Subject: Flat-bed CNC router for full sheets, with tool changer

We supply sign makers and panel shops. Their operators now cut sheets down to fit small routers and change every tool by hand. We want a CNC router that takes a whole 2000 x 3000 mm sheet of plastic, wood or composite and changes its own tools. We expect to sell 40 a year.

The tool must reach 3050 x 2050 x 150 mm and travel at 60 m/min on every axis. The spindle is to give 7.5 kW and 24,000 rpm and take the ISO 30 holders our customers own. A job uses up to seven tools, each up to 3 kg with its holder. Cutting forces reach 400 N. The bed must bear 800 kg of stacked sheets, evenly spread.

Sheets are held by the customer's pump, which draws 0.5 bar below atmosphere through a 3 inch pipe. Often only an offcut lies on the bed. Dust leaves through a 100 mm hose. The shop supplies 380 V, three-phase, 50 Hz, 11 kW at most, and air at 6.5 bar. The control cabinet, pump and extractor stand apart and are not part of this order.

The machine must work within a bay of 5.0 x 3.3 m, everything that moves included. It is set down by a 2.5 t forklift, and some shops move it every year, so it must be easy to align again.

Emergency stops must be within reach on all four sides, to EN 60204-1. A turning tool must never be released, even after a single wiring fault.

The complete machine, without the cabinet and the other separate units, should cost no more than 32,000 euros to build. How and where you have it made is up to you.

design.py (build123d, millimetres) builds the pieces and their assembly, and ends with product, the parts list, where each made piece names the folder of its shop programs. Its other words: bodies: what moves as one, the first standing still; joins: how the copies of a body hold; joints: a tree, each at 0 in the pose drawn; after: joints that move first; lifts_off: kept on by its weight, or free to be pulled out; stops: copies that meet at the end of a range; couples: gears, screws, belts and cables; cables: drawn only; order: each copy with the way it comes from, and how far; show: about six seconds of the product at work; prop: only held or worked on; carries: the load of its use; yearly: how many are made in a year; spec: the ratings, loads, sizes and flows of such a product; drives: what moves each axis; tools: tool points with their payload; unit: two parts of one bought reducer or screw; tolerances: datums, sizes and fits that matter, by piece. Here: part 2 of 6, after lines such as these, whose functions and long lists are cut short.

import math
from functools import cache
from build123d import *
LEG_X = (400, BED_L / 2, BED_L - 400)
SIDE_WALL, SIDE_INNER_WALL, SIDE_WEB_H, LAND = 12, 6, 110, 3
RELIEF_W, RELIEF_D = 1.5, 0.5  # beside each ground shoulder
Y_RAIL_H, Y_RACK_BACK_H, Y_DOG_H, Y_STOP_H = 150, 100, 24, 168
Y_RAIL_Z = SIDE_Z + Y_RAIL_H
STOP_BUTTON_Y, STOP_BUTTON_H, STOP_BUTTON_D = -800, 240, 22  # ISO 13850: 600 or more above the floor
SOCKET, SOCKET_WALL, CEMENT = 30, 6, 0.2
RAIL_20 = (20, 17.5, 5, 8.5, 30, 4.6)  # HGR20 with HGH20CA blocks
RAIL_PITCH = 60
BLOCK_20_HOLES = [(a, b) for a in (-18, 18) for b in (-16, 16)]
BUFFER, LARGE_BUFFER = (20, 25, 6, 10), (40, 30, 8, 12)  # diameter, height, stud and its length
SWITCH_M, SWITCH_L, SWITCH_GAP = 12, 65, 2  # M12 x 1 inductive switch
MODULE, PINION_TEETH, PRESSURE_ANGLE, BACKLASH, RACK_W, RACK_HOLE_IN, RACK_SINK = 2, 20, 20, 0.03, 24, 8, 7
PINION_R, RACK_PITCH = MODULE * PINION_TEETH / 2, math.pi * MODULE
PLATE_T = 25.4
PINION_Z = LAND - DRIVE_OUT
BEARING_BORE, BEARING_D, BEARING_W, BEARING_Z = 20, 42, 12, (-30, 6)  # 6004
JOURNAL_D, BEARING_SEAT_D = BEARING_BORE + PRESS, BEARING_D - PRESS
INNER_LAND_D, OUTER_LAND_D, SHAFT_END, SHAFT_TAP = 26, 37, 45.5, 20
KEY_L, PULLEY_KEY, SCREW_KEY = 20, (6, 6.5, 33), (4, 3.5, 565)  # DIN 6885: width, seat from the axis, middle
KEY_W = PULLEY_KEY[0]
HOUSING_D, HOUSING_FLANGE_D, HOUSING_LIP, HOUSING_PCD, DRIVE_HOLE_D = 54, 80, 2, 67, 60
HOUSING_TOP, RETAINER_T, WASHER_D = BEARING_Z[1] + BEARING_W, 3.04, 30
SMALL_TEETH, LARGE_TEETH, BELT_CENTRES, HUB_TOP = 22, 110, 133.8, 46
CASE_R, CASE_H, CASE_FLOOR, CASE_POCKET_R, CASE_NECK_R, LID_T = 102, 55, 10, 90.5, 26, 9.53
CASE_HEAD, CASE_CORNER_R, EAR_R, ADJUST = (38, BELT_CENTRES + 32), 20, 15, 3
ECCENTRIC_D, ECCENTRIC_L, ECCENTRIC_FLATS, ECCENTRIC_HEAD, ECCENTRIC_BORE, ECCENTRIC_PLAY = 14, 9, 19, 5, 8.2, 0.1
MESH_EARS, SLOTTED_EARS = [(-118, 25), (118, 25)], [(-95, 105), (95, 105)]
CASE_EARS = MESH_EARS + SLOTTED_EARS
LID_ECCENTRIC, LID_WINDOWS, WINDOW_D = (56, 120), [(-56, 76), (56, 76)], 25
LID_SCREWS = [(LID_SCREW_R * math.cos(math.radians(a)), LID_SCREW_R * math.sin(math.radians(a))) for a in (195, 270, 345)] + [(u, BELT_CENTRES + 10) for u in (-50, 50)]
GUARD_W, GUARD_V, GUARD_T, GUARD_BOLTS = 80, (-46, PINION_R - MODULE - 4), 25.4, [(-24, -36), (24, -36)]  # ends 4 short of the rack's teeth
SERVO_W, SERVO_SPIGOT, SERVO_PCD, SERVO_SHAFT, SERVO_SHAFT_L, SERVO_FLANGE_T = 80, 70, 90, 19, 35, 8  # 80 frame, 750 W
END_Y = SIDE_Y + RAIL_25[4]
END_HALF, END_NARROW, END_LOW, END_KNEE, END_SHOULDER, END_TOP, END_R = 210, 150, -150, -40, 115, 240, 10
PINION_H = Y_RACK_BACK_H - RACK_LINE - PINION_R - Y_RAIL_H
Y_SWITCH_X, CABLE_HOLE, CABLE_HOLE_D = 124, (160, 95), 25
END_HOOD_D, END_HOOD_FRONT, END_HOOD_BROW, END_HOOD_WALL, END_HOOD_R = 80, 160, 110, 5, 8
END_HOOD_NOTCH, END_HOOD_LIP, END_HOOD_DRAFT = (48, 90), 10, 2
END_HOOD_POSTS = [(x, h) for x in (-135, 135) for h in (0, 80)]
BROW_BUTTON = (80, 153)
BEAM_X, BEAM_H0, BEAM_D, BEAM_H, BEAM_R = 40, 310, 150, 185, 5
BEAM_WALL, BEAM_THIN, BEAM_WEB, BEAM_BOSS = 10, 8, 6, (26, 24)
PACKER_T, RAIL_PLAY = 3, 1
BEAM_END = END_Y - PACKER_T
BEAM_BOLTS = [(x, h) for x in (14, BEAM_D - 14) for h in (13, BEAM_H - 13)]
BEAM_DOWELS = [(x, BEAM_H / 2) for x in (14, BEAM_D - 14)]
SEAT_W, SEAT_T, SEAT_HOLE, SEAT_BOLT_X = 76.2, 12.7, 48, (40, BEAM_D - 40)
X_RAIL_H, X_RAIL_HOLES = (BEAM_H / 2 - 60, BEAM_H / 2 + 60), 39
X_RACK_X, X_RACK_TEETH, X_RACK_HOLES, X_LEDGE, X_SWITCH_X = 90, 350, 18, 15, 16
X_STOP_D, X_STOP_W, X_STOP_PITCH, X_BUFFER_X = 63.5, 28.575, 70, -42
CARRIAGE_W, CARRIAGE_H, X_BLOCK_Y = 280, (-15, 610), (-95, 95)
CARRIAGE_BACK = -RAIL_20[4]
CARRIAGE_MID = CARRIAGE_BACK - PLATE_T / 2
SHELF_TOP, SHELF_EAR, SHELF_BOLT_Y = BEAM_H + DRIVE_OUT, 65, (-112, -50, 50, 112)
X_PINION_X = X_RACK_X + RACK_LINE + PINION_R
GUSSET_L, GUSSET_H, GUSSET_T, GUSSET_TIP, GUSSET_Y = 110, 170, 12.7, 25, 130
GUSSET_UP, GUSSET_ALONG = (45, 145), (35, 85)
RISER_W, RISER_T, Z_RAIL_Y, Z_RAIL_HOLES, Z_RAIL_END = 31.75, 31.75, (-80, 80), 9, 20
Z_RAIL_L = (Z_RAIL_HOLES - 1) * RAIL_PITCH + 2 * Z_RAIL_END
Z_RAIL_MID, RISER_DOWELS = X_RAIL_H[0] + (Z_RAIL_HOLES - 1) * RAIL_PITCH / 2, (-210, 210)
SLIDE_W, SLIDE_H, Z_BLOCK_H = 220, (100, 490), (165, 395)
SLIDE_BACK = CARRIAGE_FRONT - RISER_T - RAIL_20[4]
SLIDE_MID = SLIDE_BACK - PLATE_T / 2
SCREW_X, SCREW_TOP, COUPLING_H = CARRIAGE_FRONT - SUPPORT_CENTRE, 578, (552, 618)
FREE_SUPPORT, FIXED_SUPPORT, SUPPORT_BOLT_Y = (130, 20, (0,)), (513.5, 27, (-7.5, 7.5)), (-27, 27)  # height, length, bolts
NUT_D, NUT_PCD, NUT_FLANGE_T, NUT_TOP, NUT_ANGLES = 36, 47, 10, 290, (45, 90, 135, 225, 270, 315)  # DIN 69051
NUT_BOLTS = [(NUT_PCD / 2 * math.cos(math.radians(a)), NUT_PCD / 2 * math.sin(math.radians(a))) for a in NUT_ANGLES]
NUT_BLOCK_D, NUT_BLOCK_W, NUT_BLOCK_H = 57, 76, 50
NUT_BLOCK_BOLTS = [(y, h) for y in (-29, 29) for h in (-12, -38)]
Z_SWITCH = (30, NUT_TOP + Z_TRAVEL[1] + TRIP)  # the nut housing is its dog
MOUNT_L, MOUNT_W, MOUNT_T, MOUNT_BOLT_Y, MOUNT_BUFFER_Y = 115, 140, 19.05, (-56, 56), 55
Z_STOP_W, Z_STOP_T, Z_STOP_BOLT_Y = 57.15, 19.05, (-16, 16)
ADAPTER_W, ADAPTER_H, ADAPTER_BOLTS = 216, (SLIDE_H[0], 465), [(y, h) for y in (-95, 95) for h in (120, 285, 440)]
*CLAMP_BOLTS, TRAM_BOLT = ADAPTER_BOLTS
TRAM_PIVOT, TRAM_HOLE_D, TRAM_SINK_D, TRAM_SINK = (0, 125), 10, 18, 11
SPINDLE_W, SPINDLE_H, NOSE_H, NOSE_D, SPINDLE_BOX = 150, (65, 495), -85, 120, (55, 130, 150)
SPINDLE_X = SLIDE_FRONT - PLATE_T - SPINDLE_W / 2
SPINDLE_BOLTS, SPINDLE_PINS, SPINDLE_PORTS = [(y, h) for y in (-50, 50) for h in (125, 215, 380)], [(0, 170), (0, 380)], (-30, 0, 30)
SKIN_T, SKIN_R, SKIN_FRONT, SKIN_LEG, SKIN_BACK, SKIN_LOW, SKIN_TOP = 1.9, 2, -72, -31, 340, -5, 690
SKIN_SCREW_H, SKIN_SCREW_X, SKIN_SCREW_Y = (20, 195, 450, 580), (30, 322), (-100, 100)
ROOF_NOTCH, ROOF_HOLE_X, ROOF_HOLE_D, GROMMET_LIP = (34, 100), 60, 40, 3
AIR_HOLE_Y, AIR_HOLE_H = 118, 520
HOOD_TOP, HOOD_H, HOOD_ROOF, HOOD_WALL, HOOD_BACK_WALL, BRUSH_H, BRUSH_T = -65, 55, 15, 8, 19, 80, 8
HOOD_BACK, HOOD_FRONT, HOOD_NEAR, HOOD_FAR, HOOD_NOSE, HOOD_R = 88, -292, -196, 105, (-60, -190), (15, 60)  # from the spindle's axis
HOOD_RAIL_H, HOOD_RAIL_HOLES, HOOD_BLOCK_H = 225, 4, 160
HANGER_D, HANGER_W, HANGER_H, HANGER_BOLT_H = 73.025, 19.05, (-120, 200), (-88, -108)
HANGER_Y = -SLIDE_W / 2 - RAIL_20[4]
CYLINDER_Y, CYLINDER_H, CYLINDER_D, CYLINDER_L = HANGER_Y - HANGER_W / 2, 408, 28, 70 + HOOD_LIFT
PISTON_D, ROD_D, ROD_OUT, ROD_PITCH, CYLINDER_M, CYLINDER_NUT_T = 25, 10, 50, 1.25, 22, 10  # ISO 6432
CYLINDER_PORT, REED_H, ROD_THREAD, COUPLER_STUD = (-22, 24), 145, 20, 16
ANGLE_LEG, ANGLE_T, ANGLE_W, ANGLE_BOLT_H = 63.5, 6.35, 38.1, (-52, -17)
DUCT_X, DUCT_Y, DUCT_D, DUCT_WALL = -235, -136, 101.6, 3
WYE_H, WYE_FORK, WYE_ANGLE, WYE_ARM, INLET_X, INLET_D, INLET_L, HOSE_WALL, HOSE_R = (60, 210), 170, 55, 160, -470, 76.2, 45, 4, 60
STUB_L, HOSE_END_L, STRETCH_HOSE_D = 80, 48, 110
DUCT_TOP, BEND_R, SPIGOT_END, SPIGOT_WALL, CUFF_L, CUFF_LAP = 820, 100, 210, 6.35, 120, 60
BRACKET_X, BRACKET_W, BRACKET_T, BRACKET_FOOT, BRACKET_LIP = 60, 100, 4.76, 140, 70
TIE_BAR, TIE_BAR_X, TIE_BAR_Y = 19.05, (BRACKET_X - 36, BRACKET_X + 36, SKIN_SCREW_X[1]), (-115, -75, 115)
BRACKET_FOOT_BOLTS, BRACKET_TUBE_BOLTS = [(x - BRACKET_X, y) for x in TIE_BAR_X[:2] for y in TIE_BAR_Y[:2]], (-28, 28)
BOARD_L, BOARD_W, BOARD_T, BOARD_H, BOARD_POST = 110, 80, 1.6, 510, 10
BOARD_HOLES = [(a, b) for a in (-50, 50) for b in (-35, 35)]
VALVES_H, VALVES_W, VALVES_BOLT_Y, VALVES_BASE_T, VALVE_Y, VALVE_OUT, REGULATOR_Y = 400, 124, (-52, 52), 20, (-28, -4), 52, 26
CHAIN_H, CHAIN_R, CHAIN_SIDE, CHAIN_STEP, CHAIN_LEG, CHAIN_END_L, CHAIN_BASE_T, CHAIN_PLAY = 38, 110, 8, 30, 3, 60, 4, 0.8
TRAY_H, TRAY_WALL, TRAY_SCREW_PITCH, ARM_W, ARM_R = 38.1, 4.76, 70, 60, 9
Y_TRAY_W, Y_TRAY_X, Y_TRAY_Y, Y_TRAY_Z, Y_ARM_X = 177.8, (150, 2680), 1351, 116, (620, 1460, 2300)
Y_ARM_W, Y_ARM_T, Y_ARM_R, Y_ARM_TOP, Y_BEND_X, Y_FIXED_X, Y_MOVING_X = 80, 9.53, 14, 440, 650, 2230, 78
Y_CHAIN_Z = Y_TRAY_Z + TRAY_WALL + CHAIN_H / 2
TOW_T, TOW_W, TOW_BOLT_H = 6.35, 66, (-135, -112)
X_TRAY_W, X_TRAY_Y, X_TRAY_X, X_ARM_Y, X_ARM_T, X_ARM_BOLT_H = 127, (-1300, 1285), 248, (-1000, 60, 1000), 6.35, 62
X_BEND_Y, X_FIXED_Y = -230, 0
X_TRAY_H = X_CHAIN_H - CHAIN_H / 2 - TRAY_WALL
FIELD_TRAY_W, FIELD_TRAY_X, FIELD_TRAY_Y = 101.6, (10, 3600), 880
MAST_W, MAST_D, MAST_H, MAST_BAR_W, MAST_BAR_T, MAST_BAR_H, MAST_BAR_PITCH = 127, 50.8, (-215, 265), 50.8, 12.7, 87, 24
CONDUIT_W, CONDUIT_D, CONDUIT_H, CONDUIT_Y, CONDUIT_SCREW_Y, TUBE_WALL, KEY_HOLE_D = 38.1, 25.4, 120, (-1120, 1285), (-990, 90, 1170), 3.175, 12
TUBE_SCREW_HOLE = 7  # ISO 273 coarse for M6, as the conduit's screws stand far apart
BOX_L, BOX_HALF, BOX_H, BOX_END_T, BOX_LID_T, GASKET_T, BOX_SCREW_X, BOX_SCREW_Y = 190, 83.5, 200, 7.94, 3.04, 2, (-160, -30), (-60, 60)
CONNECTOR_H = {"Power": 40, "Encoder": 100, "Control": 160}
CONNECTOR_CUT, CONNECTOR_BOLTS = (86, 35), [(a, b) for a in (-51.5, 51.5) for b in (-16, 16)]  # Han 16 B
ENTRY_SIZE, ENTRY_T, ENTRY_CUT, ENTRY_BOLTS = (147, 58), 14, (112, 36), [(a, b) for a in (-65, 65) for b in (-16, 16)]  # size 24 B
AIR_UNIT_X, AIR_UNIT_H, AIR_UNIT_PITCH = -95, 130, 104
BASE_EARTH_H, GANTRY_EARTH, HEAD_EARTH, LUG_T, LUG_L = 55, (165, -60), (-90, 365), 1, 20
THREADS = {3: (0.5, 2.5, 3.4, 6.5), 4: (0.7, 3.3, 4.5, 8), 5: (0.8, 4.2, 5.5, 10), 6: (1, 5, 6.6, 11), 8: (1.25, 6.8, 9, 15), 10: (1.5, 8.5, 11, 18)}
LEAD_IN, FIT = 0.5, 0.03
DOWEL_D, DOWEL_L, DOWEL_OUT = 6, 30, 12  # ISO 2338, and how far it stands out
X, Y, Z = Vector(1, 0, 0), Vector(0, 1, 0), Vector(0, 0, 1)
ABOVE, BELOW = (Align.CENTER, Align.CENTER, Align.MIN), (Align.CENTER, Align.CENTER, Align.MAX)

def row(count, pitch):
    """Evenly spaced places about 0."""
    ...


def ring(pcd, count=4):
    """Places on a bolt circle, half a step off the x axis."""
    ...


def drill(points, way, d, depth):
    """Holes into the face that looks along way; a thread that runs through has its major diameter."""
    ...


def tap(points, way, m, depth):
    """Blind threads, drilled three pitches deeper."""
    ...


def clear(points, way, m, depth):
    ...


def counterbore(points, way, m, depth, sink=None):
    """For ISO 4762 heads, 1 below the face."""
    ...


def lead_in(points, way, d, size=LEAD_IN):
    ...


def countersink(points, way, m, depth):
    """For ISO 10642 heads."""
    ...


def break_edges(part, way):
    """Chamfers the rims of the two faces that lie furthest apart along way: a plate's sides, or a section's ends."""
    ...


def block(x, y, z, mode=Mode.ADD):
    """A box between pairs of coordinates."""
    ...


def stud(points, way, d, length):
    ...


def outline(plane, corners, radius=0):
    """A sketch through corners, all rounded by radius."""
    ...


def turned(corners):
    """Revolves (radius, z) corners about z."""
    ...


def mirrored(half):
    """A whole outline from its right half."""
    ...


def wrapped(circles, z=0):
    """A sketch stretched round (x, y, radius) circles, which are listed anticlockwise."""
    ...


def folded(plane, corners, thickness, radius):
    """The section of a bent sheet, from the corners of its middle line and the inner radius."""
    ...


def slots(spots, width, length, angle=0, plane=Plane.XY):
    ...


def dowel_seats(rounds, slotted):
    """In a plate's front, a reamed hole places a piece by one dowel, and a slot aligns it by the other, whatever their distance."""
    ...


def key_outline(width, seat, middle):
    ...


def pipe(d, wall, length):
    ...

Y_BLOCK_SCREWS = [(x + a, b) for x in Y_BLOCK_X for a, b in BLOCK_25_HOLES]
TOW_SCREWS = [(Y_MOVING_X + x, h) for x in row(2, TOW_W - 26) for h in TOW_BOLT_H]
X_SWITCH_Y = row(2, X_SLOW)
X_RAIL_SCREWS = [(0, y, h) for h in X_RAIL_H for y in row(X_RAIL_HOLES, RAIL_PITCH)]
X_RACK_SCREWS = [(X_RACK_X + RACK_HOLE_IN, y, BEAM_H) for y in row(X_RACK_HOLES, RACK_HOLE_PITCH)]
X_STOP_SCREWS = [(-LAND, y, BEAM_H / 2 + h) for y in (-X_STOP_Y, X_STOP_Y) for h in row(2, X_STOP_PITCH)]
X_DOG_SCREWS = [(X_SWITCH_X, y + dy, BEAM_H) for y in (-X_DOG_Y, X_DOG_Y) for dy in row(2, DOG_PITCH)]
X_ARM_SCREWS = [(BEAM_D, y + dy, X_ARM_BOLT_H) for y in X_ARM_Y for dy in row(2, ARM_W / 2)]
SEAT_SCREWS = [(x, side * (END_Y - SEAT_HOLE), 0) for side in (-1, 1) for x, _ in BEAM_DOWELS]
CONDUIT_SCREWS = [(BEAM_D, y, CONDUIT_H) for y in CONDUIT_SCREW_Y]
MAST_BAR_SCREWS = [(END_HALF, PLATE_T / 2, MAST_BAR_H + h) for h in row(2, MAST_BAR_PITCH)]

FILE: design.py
def make_end_plate(side):
    """Carries the Y blocks inside, the drive outside and the beam on its post; y = 0 is its inner face."""
    out, post, top = Y * side, BEAM_X + BEAM_D, BEAM_H0 + BEAM_H
    outside = lambda spots: [(x, side * PLATE_T, h) for x, h in spots]
    inside = lambda spots: [(x, 0, h) for x, h in spots]
    on_beam = lambda spots: [(BEAM_X + x, BEAM_H0 + h) for x, h in spots]
    with BuildPart() as part:
        extrude(outline(Plane.XZ, [(-END_NARROW, END_LOW), (END_NARROW, END_LOW), (END_HALF, END_KNEE), (END_HALF, END_SHOULDER), (post, END_TOP), (post, top), (BEAM_X, top),
                                   (BEAM_X, END_TOP), (-END_NARROW, END_TOP), (-END_HALF, END_SHOULDER), (-END_HALF, END_KNEE)], END_R), PLATE_T, dir=out)
        counterbore(outside(Y_BLOCK_SCREWS), out, 8, PLATE_T)
        counterbore(outside(on_beam(BEAM_BOLTS)), out, 10, PLATE_T)
        drill(outside(on_beam(BEAM_DOWELS)), out, 10, PLATE_T)
        lead_in(outside(on_beam(BEAM_DOWELS)), out, 10)
        drill(outside([(0, PINION_H)]), out, DRIVE_HOLE_D, PLATE_T)
        lead_in(outside([(0, PINION_H)]), out, DRIVE_HOLE_D)
        drill(outside([(u, PINION_H + v) for u, v in CASE_EARS]), out, 8, PLATE_T)
        drill(outside([(side * Y_SWITCH_X, Y_DOG_H - Y_RAIL_H)]), out, SWITCH_M, PLATE_T)
        tap(outside(END_HOOD_POSTS), out, 6, 13)
        tap(inside(on_beam([(x, -SEAT_HOLE) for x in SEAT_BOLT_X])), -out, 8, 15)
        tap(inside([(u, PINION_H + v) for u, v in GUARD_BOLTS]), -out, 5, 13)
        if side > 0:
            tap(inside(TOW_SCREWS), -out, 6, 14)
            tap(outside([GANTRY_EARTH]), out, 6, 13)
            tap(MAST_BAR_SCREWS, X, 6, 15)
        else:
            drill(outside([CABLE_HOLE]), out, CABLE_HOLE_D, PLATE_T)
    return part.part


def make_near_end_plate():
    return make_end_plate(-1)


def make_far_end_plate():
    return make_end_plate(1)


BROW_WAY = Vector(0, END_HOOD_D - END_HOOD_LIP, END_TOP - END_HOOD_BROW).normalized()
BROW_SPOT = Vector(*BROW_BUTTON, END_HOOD_D - (BROW_BUTTON[1] - END_HOOD_BROW) * BROW_WAY.Y / BROW_WAY.Z)


def end_hood_body(inset, low=END_KNEE, rim=0):
    """The hood's faceted form, less a wall; z points away from the end plate."""
    front, draft = END_HOOD_D - inset, math.tan(math.radians(END_HOOD_DRAFT))
    brow = Vector(END_HOOD_FRONT, END_HOOD_BROW, END_HOOD_D)
    facets = [(brow, Vector(END_HOOD_D, 0, END_HALF - END_HOOD_FRONT)), (brow, BROW_WAY), (Vector(0, END_TOP, 0), Vector(0, 1, draft)),
              (brow, (Vector(END_NARROW, END_TOP, 0) - Vector(END_HALF, END_SHOULDER, 0)).cross(brow - Vector(END_HALF, END_SHOULDER, 0)))]
    with BuildPart() as body:
        block((-END_HALF - 20, END_HALF + 20), (END_KNEE - 40, END_TOP + 40), (-20, front))
        for point, normal in facets:
            for hand in (1, -1) if normal.X else (1,):
                way = Vector(hand * normal.X, normal.Y, normal.Z).normalized()
                split(bisect_by=Plane(origin=Vector(hand * point.X, point.Y, point.Z) - way * inset, z_dir=way), keep=Keep.BOTTOM)
        fillet(body.edges().filter_by(lambda e: e.center().Z > -19 and e.center().Y > END_KNEE - 39), END_HOOD_R - inset)
        split(bisect_by=Plane.XY.offset(rim))
        split(bisect_by=Plane(origin=(0, low, 0), z_dir=(0, 1, -draft)))
    return body.part


def end_hood_notch():
    """Clears the servo."""
    half, top = END_HOOD_NOTCH
    return outline(Plane.XY.offset(END_HOOD_D), mirrored([(half, END_KNEE - 20), (half, top)]), 12)


def make_end_hood():
    with BuildPart() as part:
        add(end_hood_body(0))
        add(end_hood_body(END_HOOD_WALL, END_KNEE - 5, -5), mode=Mode.SUBTRACT)
        extrude(end_hood_notch(), 2 * END_HOOD_WALL, dir=-Z, mode=Mode.SUBTRACT)
        clear([(x, h, END_HOOD_D) for x, h in END_HOOD_POSTS], Z, 6, END_HOOD_WALL)
        drill([BROW_SPOT], BROW_WAY, STOP_BUTTON_D + 0.5, END_HOOD_WALL)
    return part.part


def make_beam_seat():
    """Angle under the beam's end."""
    with BuildPart() as part:
        extrude(outline(Plane.YZ, [(0, 0), (-SEAT_W, 0), (-SEAT_W, -SEAT_T), (-SEAT_T, -SEAT_T), (-SEAT_T, -SEAT_W), (0, -SEAT_W)]), BEAM_D / 2, both=True)
        clear([(x - BEAM_D / 2, -SEAT_HOLE, 0) for x, _ in BEAM_DOWELS], Z, 8, SEAT_T)
        clear([(x - BEAM_D / 2, 0, -SEAT_HOLE) for x in SEAT_BOLT_X], Y, 8, SEAT_T)
    return part.part


def make_beam():
    """Two-cell extrusion; x = 0 is the face with the rails, z = 0 its underside. The upper rail lies on the land, and the lower is set parallel to it."""
    boss_x, boss_h = BEAM_BOSS
    back, middle = BEAM_D - BEAM_THIN, BEAM_H / 2
    cell = lambda wall: [(boss_x, wall), (BEAM_D - boss_x, wall), (BEAM_D - boss_x, boss_h), (back, boss_h), (back, middle - boss_h / 2), (BEAM_D - boss_x, middle - boss_h / 2),
                         (BEAM_D - boss_x, middle - BEAM_WEB / 2), (boss_x, middle - BEAM_WEB / 2), (boss_x, middle - boss_h / 2), (BEAM_WALL, middle - boss_h / 2), (BEAM_WALL, boss_h), (boss_x, boss_h)]
    with BuildPart() as part:
        with BuildSketch(Plane.XZ):
            RectangleRounded(BEAM_D, BEAM_H, BEAM_R, align=Align.MIN)
            with Locations((-LAND / 2, middle + RAIL_PLAY / 2)):
                Rectangle(LAND, X_RAIL_H[1] - X_RAIL_H[0] - RAIL_20[0] - RAIL_PLAY)
            with Locations((X_RACK_X - X_LEDGE / 2, BEAM_H + LAND / 2)):
                Rectangle(X_LEDGE, LAND)
            with Locations(Location((0, X_RAIL_H[1] - RAIL_20[0] / 2 + RELIEF_W / 2)), Location((X_RACK_X + RELIEF_W / 2, BEAM_H), -90)):
                Rectangle(RELIEF_D, RELIEF_W, align=(Align.MIN, Align.CENTER), mode=Mode.SUBTRACT)
            add(outline(Plane.XY, cell(BEAM_THIN), 3), mode=Mode.SUBTRACT)
            add(outline(Plane.XY, [(x, BEAM_H - h) for x, h in reversed(cell(BEAM_WALL))], 3), mode=Mode.SUBTRACT)
        extrude(amount=BEAM_END, both=True)
        drill(X_RAIL_SCREWS, -X, 5, BEAM_WALL)
        drill(X_RACK_SCREWS, Z, 6, BEAM_WALL)
        drill(X_STOP_SCREWS, -X, 8, BEAM_WALL + LAND)
        drill(X_ARM_SCREWS + CONDUIT_SCREWS, X, 6, BEAM_THIN)
        tap(X_DOG_SCREWS, Z, 5, 12)
        tap(SEAT_SCREWS, -Z, 8, 15)
        for side in (-1, 1):
            tap([(x, side * BEAM_END, h) for x, h in BEAM_BOLTS], Y * side, 10, 26)
            drill([(x, side * BEAM_END, h) for x, h in BEAM_DOWELS], Y * side, 10, 21)
    return part.part


def make_beam_packer():
    """Ground to the gap that is measured between the beam and an end plate, so that the Y blocks run without side load."""
    with BuildPart() as part:
        extrude(outline(Plane.XZ, [(0, 0), (BEAM_D, 0), (BEAM_D, BEAM_H), (0, BEAM_H)], BEAM_R), PACKER_T / 2, both=True)
        clear([(x, PACKER_T / 2, h) for x, h in BEAM_BOLTS + BEAM_DOWELS], Y, 10, PACKER_T)
    return part.part


def make_x_stop():
    with BuildPart() as part:
        block((-X_STOP_D, 0), (-X_STOP_W / 2, X_STOP_W / 2), (-BEAM_H / 2, BEAM_H / 2))
        clear([(0, 0, h) for h in row(2, X_STOP_PITCH)], X, 8, X_STOP_D)
        drill([(X_BUFFER_X + LAND, X_STOP_W / 2, 0)], Y, LARGE_BUFFER[2], X_STOP_W)
    return part.part


# ---------------------------------------------------------------- Rack drive

CASE_CIRCLES = [(0, 0, CASE_R), (*CASE_HEAD, CASE_CORNER_R), (-CASE_HEAD[0], CASE_HEAD[1], CASE_CORNER_R)]
SERVO_BOLTS = ring(SERVO_PCD)


def make_belt_case():
    """Two eccentrics slide it on its slots, until the pinion runs without play at the rack's tightest spot."""
    left, right = ([(u, v, EAR_R) for u, v in CASE_EARS if u * side > 0] for side in (-1, 1))
    with BuildPart() as part:
        extrude(wrapped([CASE_CIRCLES[0], *right, *CASE_CIRCLES[1:], *reversed(left)]), CASE_FLOOR)
        extrude(wrapped(CASE_CIRCLES, CASE_FLOOR), CASE_H - CASE_FLOOR)
        extrude(wrapped([(0, 0, CASE_POCKET_R), (0, BELT_CENTRES, CASE_NECK_R)], CASE_H), CASE_FLOOR - CASE_H, mode=Mode.SUBTRACT)
        extrude(slots(SLOTTED_EARS, THREADS[8][2], ADJUST, 90), CASE_FLOOR, mode=Mode.SUBTRACT)
        extrude(slots(MESH_EARS, ECCENTRIC_D, ADJUST), CASE_FLOOR, mode=Mode.SUBTRACT)
        drill([(0, 0, CASE_FLOOR)], Z, HOUSING_D, CASE_FLOOR)
        lead_in([(0, 0, CASE_FLOOR)], Z, HOUSING_D)
        drill([(u, v, CASE_FLOOR) for u, v in ring(HOUSING_PCD)], Z, 5, CASE_FLOOR)
        tap([(u, v, CASE_H) for u, v in LID_SCREWS], Z, 5, 13)
        tap([(*LID_ECCENTRIC, CASE_H)], Z, 8, 18)
    return part.part


def make_case_lid():
    """Carries the servo. An eccentric slides it to tension the belt, which is led onto its pulley and gauged through the two windows."""
    with BuildPart() as part:
        extrude(wrapped(CASE_CIRCLES), LID_T)
        extrude(slots(LID_SCREWS, THREADS[5][2], ADJUST, 90), LID_T, mode=Mode.SUBTRACT)
        extrude(slots([LID_ECCENTRIC], ECCENTRIC_D, ADJUST), LID_T, mode=Mode.SUBTRACT)
        drill([(u, v, LID_T) for u, v in LID_WINDOWS], Z, WINDOW_D, LID_T)
        drill([(0, BELT_CENTRES, LID_T)], Z, SERVO_SPIGOT + FIT, LID_T)
        lead_in([(0, BELT_CENTRES, LID_T)], Z, SERVO_SPIGOT + FIT)
        drill([(u, BELT_CENTRES + v, LID_T) for u, v in SERVO_BOLTS], Z, 6, LID_T)
    return part.part


def make_eccentric():
    """Turned about its screw, it shifts the piece in whose slot it stands, and the screw then clamps both; its origin is the screw's axis."""
    throw = ADJUST / 2
    with BuildPart() as part:
        with BuildSketch():
            with Locations((throw, 0)):
                RegularPolygon(ECCENTRIC_FLATS / 2, 6, major_radius=False)
        extrude(amount=ECCENTRIC_HEAD)
        stud([(throw, 0, 0)], -Z, ECCENTRIC_D - ECCENTRIC_PLAY, ECCENTRIC_L)
        chamfer(part.edges().sort_by(Axis.Z)[0], LEAD_IN)
        drill([(0, 0, ECCENTRIC_HEAD)], Z, ECCENTRIC_BORE, ECCENTRIC_HEAD + ECCENTRIC_L)
    return part.part


def housing_profile():
    """Outside from the lip to the flange, then inside from the flange to the lip."""
    low, barrel, flange, bore, c = BEARING_Z[0] - HOUSING_LIP, (HOUSING_D - FIT) / 2, HOUSING_FLANGE_D / 2, BEARING_SEAT_D / 2, LEAD_IN
    return ([(barrel - 2 * c, low), (barrel, low + 2 * c), (barrel, CASE_FLOOR), (flange, CASE_FLOOR), (flange, HOUSING_TOP - c), (flange - c, HOUSING_TOP)],
            [(bore + c, HOUSING_TOP), (bore, HOUSING_TOP - c), (bore, BEARING_Z[0]), (OUTER_LAND_D / 2, BEARING_Z[0]), (OUTER_LAND_D / 2, low)])


def make_bearing_housing():
    outside, inside = housing_profile()
    with BuildPart() as part:
        turned(outside + inside)
        clear([(u, v, HOUSING_TOP) for u, v in ring(HOUSING_PCD)], Z, 5, HOUSING_TOP - CASE_FLOOR)
    return part.part


SPACER_L = BEARING_Z[1] - BEARING_Z[0] - BEARING_W
INNER_SPACER, OUTER_SPACER = (INNER_LAND_D, BEARING_BORE + 0.2), (BEARING_D - 0.2, OUTER_LAND_D)


def spacer(d, bore):
    with BuildPart() as part:
        turned([(bore / 2, 0), (d / 2, 0), (d / 2, SPACER_L - LEAD_IN), (d / 2 - LEAD_IN, SPACER_L), (bore / 2 + LEAD_IN, SPACER_L), (bore / 2, SPACER_L - LEAD_IN)])
    return part.part


def make_inner_spacer():
    return spacer(*INNER_SPACER)


def make_outer_spacer():
    return spacer(*OUTER_SPACER)


def make_bearing_retainer():
    with BuildPart() as part:
        Cylinder(HOUSING_FLANGE_D / 2, RETAINER_T, align=ABOVE)
        drill([(0, 0, RETAINER_T)], Z, OUTER_LAND_D, RETAINER_T)
        clear([(u, v, RETAINER_T) for u, v in ring(HOUSING_PCD)], Z, 5, RETAINER_T)
    return part.part


def make_end_washer():
    with BuildPart() as part:
        Cylinder(WASHER_D / 2, RETAINER_T, align=ABOVE)
        clear([(0, 0, RETAINER_T)], Z, 8, RETAINER_T)
    return part.part


def make_pinion_guard():
    """Keeps fingers and chips out of the mesh; z = 0 lies on the plate."""
    with BuildPart() as part:
        with BuildSketch() as plan:
            with Locations((0, sum(GUARD_V) / 2)):
                Rectangle(GUARD_W, GUARD_V[1] - GUARD_V[0])
            Circle(DRIVE_HOLE_D / 2, mode=Mode.SUBTRACT)
            fillet(plan.vertices(), 3)
        extrude(amount=-GUARD_T)
        counterbore([(u, v, -GUARD_T) for u, v in GUARD_BOLTS], -Z, 5, GUARD_T)
    return part.part


def pinion_section():
    """Involute teeth, the first on +x."""
    angle = math.radians(PRESSURE_ANGLE)
    base, root, tip = PINION_R * math.cos(angle), PINION_R - 1.25 * MODULE, PINION_R + MODULE
    involute = lambda a: math.tan(a) - a
    half = lambda r: (RACK_PITCH / 2 - BACKLASH) / (2 * PINION_R) + involute(angle) - involute(math.acos(min(base / r, 1)))
    polar = lambda r, a: (r * math.cos(a), r * math.sin(a))
    step = 2 * math.pi / PINION_TEETH
    with BuildSketch(Plane.XY.offset(PINION_Z)) as sketch:
        with BuildLine():
            for a in (k * step for k in range(PINION_TEETH)):
                for hand in (-1, 1):
                    Line(polar(root, a + hand * half(base)), polar(base, a + hand * half(base)))
                    ThreePointArc(*[polar(r, a + hand * half(r)) for r in (base, PINION_R, tip)])
                ThreePointArc(polar(tip, a - half(tip)), polar(tip, a), polar(tip, a + half(tip)))
                ThreePointArc(polar(root, a + half(base)), polar(root, a + step / 2), polar(root, a + step - half(base)))
        make_face()
    return sketch.sketch


def shaft_profile():
    """From the pinion's back to the shaft's end."""
    journal, land = JOURNAL_D / 2, INNER_LAND_D / 2
    return [(land, PINION_Z + RACK_W), (land, BEARING_Z[0]), (journal, BEARING_Z[0]), (journal, SHAFT_END - 2 * LEAD_IN), (journal - 2 * LEAD_IN, SHAFT_END)]


def make_pinion_shaft():
    with BuildPart() as part:
        extrude(pinion_section(), RACK_W, dir=Z)
        turned([(0, PINION_Z + RACK_W), *shaft_profile(), (0, SHAFT_END)])
        extrude(key_outline(*PULLEY_KEY), KEY_W, dir=X, mode=Mode.SUBTRACT)
        tap([(0, 0, SHAFT_END)], Z, 8, SHAFT_TAP)
    return part.part


# ---------------------------------------------------------------- Carriage

X_BLOCK_SCREWS = [(y + a, h + b) for y in X_BLOCK_Y for h in X_RAIL_H for a, b in BLOCK_20_HOLES]
Z_RAIL_SCREWS = [(y, Z_RAIL_MID + h) for y in Z_RAIL_Y for h in row(Z_RAIL_HOLES, RAIL_PITCH)]
RISER_PINS, RISER_SLOTS = ([(y, Z_RAIL_MID + h) for y in Z_RAIL_Y] for h in RISER_DOWELS)
SUPPORT_SCREWS = [(y, middle + h) for middle, _, bolts in (FREE_SUPPORT, FIXED_SUPPORT) for h in bolts for y in SUPPORT_BOLT_Y]
SHELF_SCREWS = [(y, SHELF_TOP - PLATE_T / 2) for y in SHELF_BOLT_Y]
GUSSET_FRONT_SCREWS = [(y, SHELF_TOP + h) for y in (-GUSSET_Y, GUSSET_Y) for h in GUSSET_UP]
GUSSET_FOOT_SCREWS = [(CARRIAGE_BACK + x, y) for y in (-GUSSET_Y, GUSSET_Y) for x in GUSSET_ALONG]
BOARD_POSTS = [(y, BOARD_H + h) for y, h in BOARD_HOLES]
SHELF_END = SKIN_BACK - SKIN_T
X_MOVING_Y = -CARRIAGE_W / 2 - SHELF_EAR + CHAIN_END_L / 2


def make_carriage_plate():
    """x = 0 is its back, on the X blocks."""
    front = lambda spots: [(-PLATE_T, y, h) for y, h in spots]
    back = lambda spots: [(0, y, h) for y, h in spots]
    with BuildPart() as part:
        block((-PLATE_T, 0), (-CARRIAGE_W / 2, CARRIAGE_W / 2), CARRIAGE_H)
        counterbore(front(X_BLOCK_SCREWS), -X, 5, PLATE_T)
        counterbore(front(SHELF_SCREWS), -X, 8, PLATE_T)
        counterbore(front(GUSSET_FRONT_SCREWS), -X, 6, PLATE_T)
        tap(front(Z_RAIL_SCREWS + SUPPORT_SCREWS), -X, 5, 12)
        dowel_seats(RISER_PINS, RISER_SLOTS)
        drill(front([Z_SWITCH]), -X, SWITCH_M, PLATE_T)
        drill(front([(y, AIR_HOLE_H) for y in (-AIR_HOLE_Y, AIR_HOLE_Y)]), -X, CABLE_HOLE_D, PLATE_T)
        tap(back(BOARD_POSTS), X, 3, 8)
        tap(back([(y, VALVES_H) for y in VALVES_BOLT_Y]), X, 5, 12)
        tap([(-PLATE_T / 2, y, CARRIAGE_H[1]) for y in MOUNT_BOLT_Y], Z, 8, 18)
        tap(back([HEAD_EARTH]), X, 6, 13)
        tap([(-PLATE_T / 2, y, CARRIAGE_H[0]) for y in Z_STOP_BOLT_Y], -Z, 8, 18)
        for side in (-1, 1):
            tap([(-PLATE_T / 2, side * CARRIAGE_W / 2, h) for h in SKIN_SCREW_H], Y * side, 5, 12)
    return part.part


def make_drive_shelf():
    """Carries the X drive, and on its ear the end of the X chain; z = 0 is its top."""
    half, ear = CARRIAGE_W / 2, (X_TRAY_X - X_TRAY_W / 2 + TRAY_WALL, X_TRAY_X + X_TRAY_W / 2 - TRAY_WALL)
    with BuildPart() as part:
        with BuildSketch() as plan:
            Polygon((CARRIAGE_BACK, -half), (ear[0], -half), (ear[0], -half - SHELF_EAR), (ear[1], -half - SHELF_EAR), (ear[1], -half), (SHELF_END, -half), (SHELF_END, half), (CARRIAGE_BACK, half), align=None)
            fillet(plan.vertices().filter_by(lambda v: ear[0] - 1 < v.X < ear[1] + 1), 7)
        extrude(amount=-PLATE_T)
        drill([(X_PINION_X, 0, 0)], Z, DRIVE_HOLE_D, PLATE_T)
        lead_in([(X_PINION_X, 0, 0)], Z, DRIVE_HOLE_D)
        drill([(X_PINION_X + v, u, 0) for u, v in CASE_EARS], Z, 8, PLATE_T)
        drill([(X_SWITCH_X, y, 0) for y in X_SWITCH_Y], Z, SWITCH_M, PLATE_T)
        tap([(X_TRAY_X + x, X_MOVING_Y, 0) for x in row(2, TRAY_SCREW_PITCH)], Z, 5, 11)
        counterbore([(x, y, -PLATE_T) for x, y in GUSSET_FOOT_SCREWS], -Z, 6, PLATE_T)
        tap([(X_PINION_X - v, u, -PLATE_T) for u, v in GUARD_BOLTS], -Z, 5, 13)
        tap([(CARRIAGE_BACK, y, -PLATE_T / 2) for y in SHELF_BOLT_Y], -X, 8, 21)
        tap([(SHELF_END, y, -PLATE_T / 2) for y in SKIN_SCREW_Y], X, 5, 12)
        for side in (-1, 1):
            tap([(x, side * half, -PLATE_T / 2) for x in SKIN_SCREW_X], Y * side, 5, 12)
    return part.part


def make_shelf_gusset():
    with BuildPart() as part:
        extrude(outline(Plane.XZ, [(0, 0), (GUSSET_L, 0), (GUSSET_L, GUSSET_TIP), (GUSSET_TIP, GUSSET_H), (0, GUSSET_H)]), GUSSET_T / 2, both=True)
        tap([(0, 0, h) for h in GUSSET_UP], -X, 6, 14)
        tap([(x, 0, 0) for x in GUSSET_ALONG], -Z, 6, 14)
    return part.part


def make_rail_riser():
    """Lifts a Z rail clear of the ball nut; the rail lies against its shoulder."""
    with BuildPart() as part:
        Box(Z_RAIL_L, RISER_W, RISER_T, align=ABOVE)
        block((-Z_RAIL_L / 2, Z_RAIL_L / 2), (RAIL_20[0] / 2, RISER_W / 2), (RISER_T, RISER_T + LAND))
        clear([(x, 0, RISER_T) for x in row(Z_RAIL_HOLES, RAIL_PITCH)], Z, 5, RISER_T)
        drill([(x, 0, RISER_T) for x in RISER_DOWELS], Z, DOWEL_D, RISER_T)
        lead_in([(x, 0, RISER_T) for x in RISER_DOWELS], Z, DOWEL_D)
    return part.part


def make_motor_mount():
    """Its origin is the ball screw's axis."""
    back = CARRIAGE_BACK - SCREW_X
    top = lambda spots: [(x, y, MOUNT_T) for x, y in spots]
    with BuildPart() as part:
        with BuildSketch():
            with Locations((back - MOUNT_L / 2, 0)):
                RectangleRounded(MOUNT_L, MOUNT_W, 5)
        extrude(amount=MOUNT_T)
        drill(top([(0, 0)]), Z, SERVO_SPIGOT + FIT, MOUNT_T)
        lead_in(top([(0, 0)]), Z, SERVO_SPIGOT + FIT)
        drill(top([*SERVO_BOLTS, (SLIDE_MID - SCREW_X, MOUNT_BUFFER_Y)]), Z, 6, MOUNT_T)
        counterbore(top([(CARRIAGE_MID - SCREW_X, y) for y in MOUNT_BOLT_Y]), Z, 8, MOUNT_T)
    return part.part


def make_z_stop():
    with BuildPart() as part:
        block((-MOUNT_L, 0), (-Z_STOP_W / 2, Z_STOP_W / 2), (-Z_STOP_T, 0))
        clear([(-PLATE_T / 2, y, 0) for y in Z_STOP_BOLT_Y], Z, 8, Z_STOP_T)
        drill([(SLIDE_MID - CARRIAGE_BACK, 0, 0)], Z, 6, Z_STOP_T)
    return part.part


SKIN_SCREWS = [(CARRIAGE_MID, h) for h in SKIN_SCREW_H] + [(x, SHELF_TOP - PLATE_T / 2) for x in SKIN_SCREW_X] + [(x, SKIN_TOP - SKIN_T - TIE_BAR / 2) for x in TIE_BAR_X]
ROOF_SCREWS = [(x, y) for x in TIE_BAR_X for y in TIE_BAR_Y if (x - BRACKET_X, y) not in BRACKET_FOOT_BOLTS]
BACK_SCREWS = [(SKIN_BACK, y, SHELF_TOP - PLATE_T / 2 - SKIN_TOP) for y in SKIN_SCREW_Y]


def make_tie_bar():
    """Carries the roof and the hose bracket between the cover's sides; z = 0 is its top."""
    with BuildPart() as part:
        Box(TIE_BAR, CARRIAGE_W, TIE_BAR, align=BELOW)
        tap([(0, y, 0) for y in TIE_BAR_Y], Z, 5, 12)
        for side in (-1, 1):
            tap([(0, side * CARRIAGE_W / 2, -TIE_BAR / 2)], Y * side, 5, 12)
    return part.part


def make_cover_side(chain):
    """Either side comes off by itself, for the X drive, the valves and the board. The near one has a notch for the X chain."""
    low = SHELF_TOP - PLATE_T
    with BuildPart() as part:
        with BuildSketch(Plane.XZ) as side:
            Polygon((SKIN_FRONT, SKIN_LOW), (SKIN_LEG, SKIN_LOW), (SKIN_LEG, low), (SKIN_BACK, low), (SKIN_BACK, SKIN_TOP), (SKIN_FRONT, SKIN_TOP), align=None)
            if chain:
                with Locations((X_TRAY_X, low)):
                    Rectangle(X_TRAY_W + 6, 2 * (PLATE_T + CHAIN_H + 6), mode=Mode.SUBTRACT)
            fillet(side.vertices(), SKIN_R + SKIN_T)
        extrude(amount=SKIN_T / 2, both=True)
        break_edges(part, Y)
        clear([(x, SKIN_T / 2, h) for x, h in SKIN_SCREWS], Y, 5, SKIN_T)
    return part.part


def make_near_cover_side():
    return make_cover_side(True)


def make_far_cover_side():
    return make_cover_side(False)


def make_cover_roof():
    """Top and back of the carriage cover; z = 0 is its top."""
    t = SKIN_T
    with BuildPart() as part:
        extrude(folded(Plane.XZ, [(SKIN_FRONT, -t / 2), (SKIN_BACK - t / 2, -t / 2), (SKIN_BACK - t / 2, SHELF_TOP - PLATE_T - SKIN_TOP)], t, SKIN_R), CARRIAGE_W / 2, both=True)
        with BuildSketch():
            with Locations((SKIN_FRONT, 0)):
                RectangleRounded(2 * ROOF_NOTCH[0], ROOF_NOTCH[1], 5)
        extrude(amount=-t, mode=Mode.SUBTRACT)
        drill([(ROOF_HOLE_X, 0, 0)], Z, ROOF_HOLE_D, t)
        clear([(x, y, 0) for x in TIE_BAR_X for y in TIE_BAR_Y], Z, 5, t)
        clear(BACK_SCREWS, X, 5, t)
    return part.part


def make_interface_board():
    with BuildPart() as part:
        with BuildSketch():
            Rectangle(BOARD_L, BOARD_W)
            with Locations(*BOARD_HOLES):
                Circle(1.6, mode=Mode.SUBTRACT)
        extrude(amount=BOARD_T)
    return part.part


# ---------------------------------------------------------------- Z slide

Z_BLOCK_SCREWS = [(y + b, h + a) for y in Z_RAIL_Y for h in Z_BLOCK_H for a, b in BLOCK_20_HOLES]
NUT_BLOCK_SCREWS = [(y, NUT_TOP + h) for y, h in NUT_BLOCK_BOLTS]
HOOD_RAIL_SCREWS = [(0, 0, HOOD_RAIL_H + h) for h in row(HOOD_RAIL_HOLES, RAIL_PITCH)]
ANGLE_SCREWS = [(0, 0, CYLINDER_H + h) for h in ANGLE_BOLT_H]


def make_slide_plate():
    """x = 0 is its back, on the Z blocks."""
    front = lambda spots: [(-PLATE_T, y, h) for y, h in spots]
    with BuildPart() as part:
        block((-PLATE_T, 0), (-SLIDE_W / 2, SLIDE_W / 2), SLIDE_H)
        counterbore(front(Z_BLOCK_SCREWS), -X, 5, PLATE_T)
        counterbore(front(NUT_BLOCK_SCREWS), -X, 6, PLATE_T)
        drill(front(ADAPTER_BOLTS), -X, 8, PLATE_T)
        drill(front([TRAM_PIVOT]), -X, DOWEL_D, PLATE_T)
        lead_in(front([TRAM_PIVOT]), -X, DOWEL_D)
        tap([(-PLATE_T / 2, -SLIDE_W / 2, h) for *_, h in HOOD_RAIL_SCREWS + ANGLE_SCREWS], -Y, 5, 13)
    return part.part

def make_spindle_plate():
    """Dowelled and bolted to the spindle on the bench. On the slide, with the hood off, an eccentric swings it about one dowel to tram the spindle; x = 0 is its back."""
    pivot, clamps = [(0, *TRAM_PIVOT)], [(-PLATE_T, y, h) for y, h in CLAMP_BOLTS]
    with BuildPart() as part:
        extrude(outline(Plane.YZ, mirrored([(ADAPTER_W / 2, h) for h in ADAPTER_H]), 5), PLATE_T, dir=-X)
        counterbore([(0, y, h) for y, h in SPINDLE_BOLTS], X, 8, PLATE_T)
        drill(clamps, -X, TRAM_HOLE_D, PLATE_T)
        drill(clamps, -X, TRAM_SINK_D, TRAM_SINK)
        extrude(slots([TRAM_BOLT], ECCENTRIC_D, ADJUST, 90, Plane.YZ), PLATE_T, dir=-X, mode=Mode.SUBTRACT)
        drill(pivot, X, DOWEL_D, PLATE_T)
        lead_in(pivot, X, DOWEL_D)
        dowel_seats(SPINDLE_PINS[:1], SPINDLE_PINS[1:])
    return part.part


def make_nut_housing():
    """Its origin is the screw's axis, on the face under the nut's flange."""
    face = SLIDE_BACK - SCREW_X
    with BuildPart() as part:
        block((face, face + NUT_BLOCK_D), (-NUT_BLOCK_W / 2, NUT_BLOCK_W / 2), (-NUT_BLOCK_H, 0))
        drill([(0, 0, 0)], Z, NUT_D + FIT, NUT_BLOCK_H)
        lead_in([(0, 0, 0)], Z, NUT_D + FIT)
        tap([(x, y, 0) for x, y in NUT_BOLTS], Z, 6, 13)
        tap([(face, y, h) for y, h in NUT_BLOCK_BOLTS], -X, 6, 14)
    return part.part


# ---------------------------------------------------------------- Dust hood and duct


def hood_plan(wall, back_wall, z):
    """Round the spindle's axis, less the walls."""
    small, large = HOOD_R
    rear, corner = HOOD_BACK - back_wall, max(small - wall, 10)
    return wrapped([(rear - corner, HOOD_NEAR + wall + corner, corner), (rear + wall - large, HOOD_FAR - large, large - wall), (HOOD_NOSE[1] + large, HOOD_FAR - large, large - wall),
                    (HOOD_FRONT + large, HOOD_NOSE[0], large - wall), (HOOD_FRONT + large, HOOD_NEAR + large, large - wall)], z)


def make_dust_hood():
    with BuildPart() as part:
        extrude(hood_plan(0, 0, 0), HOOD_H, dir=-Z)
        extrude(hood_plan(HOOD_WALL, HOOD_BACK_WALL, -HOOD_H), HOOD_H - HOOD_ROOF, dir=Z, mode=Mode.SUBTRACT)
        drill([(0, 0, 0)], Z, NOSE_D + 4, HOOD_ROOF)
        drill([(DUCT_X - SPINDLE_X, DUCT_Y, 0)], Z, DUCT_D + CEMENT, HOOD_ROOF)
        drill([(INLET_X - SPINDLE_X, DUCT_Y, 0)], Z, INLET_D + CEMENT, HOOD_ROOF)
        drill([(HOOD_BACK, HANGER_Y - HANGER_W / 2, h - HOOD_TOP) for h in HANGER_BOLT_H], X, 8, HOOD_BACK_WALL)
    return part.part


HANGER_MID = SLIDE_MID - SPINDLE_X - HOOD_BACK
HANGER_SCREWS = [(HANGER_MID + b, -HANGER_W, HOOD_BLOCK_H + a) for a, b in BLOCK_20_HOLES]
COUPLER_SEAT = (HANGER_MID, -HANGER_W / 2, HANGER_H[1])


def make_hood_hanger():
    """Joins the hood's back to its guide block; x = 0 is on the hood, y = 0 on the block."""
    with BuildPart() as part:
        block((0, HANGER_D), (-HANGER_W, 0), HANGER_H)
        clear([(HANGER_D, -HANGER_W / 2, h) for h in HANGER_BOLT_H], X, 8, HANGER_D)
        clear(HANGER_SCREWS, -Y, 5, HANGER_W)
        drill([COUPLER_SEAT], Z, ROD_D, COUPLER_STUD + 2)
        drill([COUPLER_SEAT], Z, round(ROD_D - ROD_PITCH, 1), COUPLER_STUD + 6)
    return part.part


def make_cylinder_bracket():
    """Angle on the slide's edge; the lift cylinder stands on z = 0."""
    leg, t = ANGLE_LEG, ANGLE_T
    with BuildPart() as part:
        extrude(outline(Plane.YZ, [(0, 0), (-leg, 0), (-leg, -t), (-t, -t), (-t, -leg), (0, -leg)]), ANGLE_W / 2, both=True)
        drill([(0, CYLINDER_Y + SLIDE_W / 2, 0)], Z, CYLINDER_M + 0.5, t)
        clear([(0, 0, h) for h in ANGLE_BOLT_H], Y, 5, t)
    return part.part


def make_hood_tube():
    return pipe(DUCT_D, DUCT_WALL, WYE_H[0] + SOCKET - HOOD_TOP + HOOD_ROOF)


def make_inlet_tube():
    return pipe(INLET_D, DUCT_WALL, INLET_L)


def make_hose_stub():
    return pipe(DUCT_D, DUCT_WALL, STUB_L)


SPIGOT_X = DUCT_X + BEND_R


def make_hose_spigot():
    with BuildPart() as part:
        with BuildSketch(Plane.YZ):
            Circle(DUCT_D / 2)
            Circle(DUCT_D / 2 - SPIGOT_WALL, mode=Mode.SUBTRACT)
        extrude(amount=SPIGOT_END - SPIGOT_X)
        drill([(BRACKET_X + x - SPIGOT_X, -DUCT_D / 2, 0) for x in BRACKET_TUBE_BOLTS], -Y, 5, 2 * SPIGOT_WALL)
    return part.part


BRACKET_Y = DUCT_Y - DUCT_D / 2


def make_hose_bracket():
    """Stands on the cover's roof, and holds the spigot in its upper corner."""
    t, axis = BRACKET_T, DUCT_TOP - SKIN_TOP
    web, top = BRACKET_Y - t / 2, axis + DUCT_D / 2 + t / 2
    with BuildPart() as part:
        extrude(folded(Plane.YZ, [(web + BRACKET_FOOT, t / 2), (web, t / 2), (web, top), (web + BRACKET_LIP, top)], t, t), BRACKET_W / 2, both=True)
        clear([(x, y, t) for x, y in BRACKET_FOOT_BOLTS], Z, 5, t)
        clear([(x, BRACKET_Y, axis) for x in BRACKET_TUBE_BOLTS], Y, 5, t)
    return part.part


# ---------------------------------------------------------------- Chain trays and connector box


def tray(width, ends, arms, fixed_end=None):
    """A channel along x, screwed to its arms; a chain's fixed end is bolted through it."""
    across = row(2, TRAY_SCREW_PITCH)
    with BuildPart() as part:
        section = outline(Plane.YZ.offset(ends[0]), mirrored([(width / 2, 0), (width / 2, TRAY_H), (width / 2 - TRAY_WALL, TRAY_H), (width / 2 - TRAY_WALL, TRAY_WALL)]))
        extrude(section, ends[1] - ends[0], dir=X)
        break_edges(part, X)
        countersink([(x, y, TRAY_WALL) for x in arms for y in across], Z, 5, TRAY_WALL)
        if fixed_end is not None:
            clear([(fixed_end, y, TRAY_WALL) for y in across], Z, 5, TRAY_WALL)
    return part.part


def make_x_tray():
    return tray(X_TRAY_W, X_TRAY_Y, X_ARM_Y, X_FIXED_Y)


def make_field_tray():
    """Lies on the leg ties, with the cables of the zone valves, the table's stop buttons and the tool setter."""
    return tray(FIELD_TRAY_W, FIELD_TRAY_X, LEG_X)


def make_y_tray():
    """x = 0 is the end with the connector box."""
    end = Y_TRAY_X[1]
    with BuildPart() as part:
        add(tray(Y_TRAY_W, (Y_TRAY_X[0] - end, 0), [x - end for x in Y_ARM_X], Y_FIXED_X - end))
        drill([(x, y, TRAY_WALL) for x in BOX_SCREW_X for y in BOX_SCREW_Y], Z, 4, TRAY_WALL)
    return part.part


def make_tray_arm():
    """On the beam's back; the X chain's tray lies on z = 0."""
    t, middle, bolts = X_ARM_T, X_TRAY_X - BEAM_D, X_ARM_BOLT_H - X_TRAY_H
    with BuildPart() as part:
        extrude(folded(Plane.XZ, [(t / 2, bolts + 15), (t / 2, -t / 2), (middle + X_TRAY_W / 2, -t / 2)], t, ARM_R), ARM_W / 2, both=True)
        clear([(t, y, bolts) for y in row(2, ARM_W / 2)], X, 6, t)
        drill([(middle + x, 0, 0) for x in row(2, TRAY_SCREW_PITCH)], Z, 5, t)
    return part.part


TOW_H = Y_CHAIN_Z + 2 * CHAIN_R + CHAIN_H / 2 - Y_RAIL_Z


def make_tow_arm():
    """Hangs inside the far end plate, and pulls the Y chain under z = 0."""
    t, middle = TOW_T, Y_TRAY_Y - END_Y
    with BuildPart() as part:
        extrude(folded(Plane.YZ, [(-t / 2, TOW_BOLT_H[1] - TOW_H + 12), (-t / 2, t / 2), (middle + Y_TRAY_W / 2, t / 2)], t, ARM_R), TOW_W / 2, both=True)
        clear([(x - Y_MOVING_X, 0, h - TOW_H) for x, h in TOW_SCREWS], Y, 6, t)
        drill([(0, middle + y, t) for y in row(2, TRAY_SCREW_PITCH)], Z, 5, t)
    return part.part


def cable_tube(plane, width, depth, length):
    with BuildSketch(plane) as section:
        Rectangle(depth, width)
        Rectangle(depth - 2 * TUBE_WALL, width - 2 * TUBE_WALL, mode=Mode.SUBTRACT)
    extrude(section.sketch, length)


def screwed_from_inside(points, depth):
    """Holes in a tube's wall at x = 0, with holes for the key in the wall opposite."""
    drill(points, -X, TUBE_SCREW_HOLE, TUBE_WALL)
    drill([Vector(point) + X * depth for point in points], X, KEY_HOLE_D, TUBE_WALL)


MAST_SCREWS = [(0, y, MAST_BAR_H) for y in row(2, TRAY_SCREW_PITCH)]


def make_cable_mast():
    """Encloses the lines that climb from the Y chain to the beam."""
    with BuildPart() as part:
        cable_tube(Plane(origin=(MAST_D / 2, 0, MAST_H[0])), MAST_W, MAST_D, MAST_H[1] - MAST_H[0])
        screwed_from_inside(MAST_SCREWS, MAST_D)
    return part.part


def make_mast_bar():
    """Holds the mast off the far end plate's rear edge."""
    middle = Y_TRAY_Y - END_Y
    with BuildPart() as part:
        block((0, MAST_BAR_T), (0, middle + MAST_W / 2), (MAST_BAR_H - MAST_BAR_W / 2, MAST_BAR_H + MAST_BAR_W / 2))
        clear([(MAST_BAR_T, y, h) for _, y, h in MAST_BAR_SCREWS], X, 6, MAST_BAR_T)
        drill([(MAST_BAR_T, middle + y, h) for _, y, h in MAST_SCREWS], X, 6, MAST_BAR_T)
    return part.part


def make_beam_conduit():
    """Takes the near side's cables along the beam's back."""
    with BuildPart() as part:
        cable_tube(Plane(origin=(CONDUIT_D / 2, CONDUIT_Y[0], 0), x_dir=X, z_dir=Y), CONDUIT_W, CONDUIT_D, CONDUIT_Y[1] - CONDUIT_Y[0])
        screwed_from_inside([(0, y, 0) for y in CONDUIT_SCREW_Y], CONDUIT_D)
    return part.part


BOX_LID_SCREWS = [(x, y) for x in (-BOX_L - BOX_END_T / 2, BOX_END_T / 2) for y in BOX_SCREW_Y]


def make_connector_box():
    """Floor and inner side; it stands in the Y tray."""
    t, wall = SKIN_T, BOX_HALF - SKIN_T / 2
    with BuildPart() as part:
        extrude(folded(Plane.YZ, [(-wall, BOX_H), (-wall, t / 2), (BOX_HALF - t, t / 2)], t, SKIN_R), BOX_L, dir=-X)
        clear([(x, y, t) for x in BOX_SCREW_X for y in BOX_SCREW_Y], Z, 4, t)
    return part.part


def make_box_side():
    with BuildPart() as part:
        block((-BOX_L, 0), (BOX_HALF - SKIN_T, BOX_HALF), (0, BOX_H))
        clear([(AIR_UNIT_X + x, BOX_HALF, AIR_UNIT_H) for x in row(2, AIR_UNIT_PITCH)], Y, 5, SKIN_T)
    return part.part


def box_end(cut, bolts):
    with BuildPart() as part:
        with BuildSketch(Plane.YZ) as plate:
            Rectangle(2 * BOX_HALF, BOX_H, align=(Align.CENTER, Align.MIN))
            fillet(plate.vertices().group_by(Axis.Y)[0].sort_by(Axis.X)[0], SKIN_R + SKIN_T)
            with Locations(*[(0, h) for h in CONNECTOR_H.values()]):
                RectangleRounded(*cut, 2, mode=Mode.SUBTRACT)
        extrude(amount=BOX_END_T)
        drill([(BOX_END_T, a, h + b) for h in CONNECTOR_H.values() for a, b in bolts], X, 4, BOX_END_T)
        tap([(BOX_END_T / 2, y, BOX_H) for y in BOX_SCREW_Y], Z, 4, 9)
    return part.part


def make_connector_plate():
    return box_end(CONNECTOR_CUT, CONNECTOR_BOLTS)


def make_entry_plate():
    return box_end(ENTRY_CUT, ENTRY_BOLTS)


def make_box_lid(thickness=BOX_LID_T):
    with BuildPart() as part:
        with BuildSketch():
            with Locations((-BOX_L / 2, 0)):
                RectangleRounded(BOX_L + 2 * BOX_END_T + 8, 2 * BOX_HALF + 8, 4)
        extrude(amount=thickness)
        clear([(x, y, thickness) for x, y in BOX_LID_SCREWS], Z, 4, thickness)
    return part.part
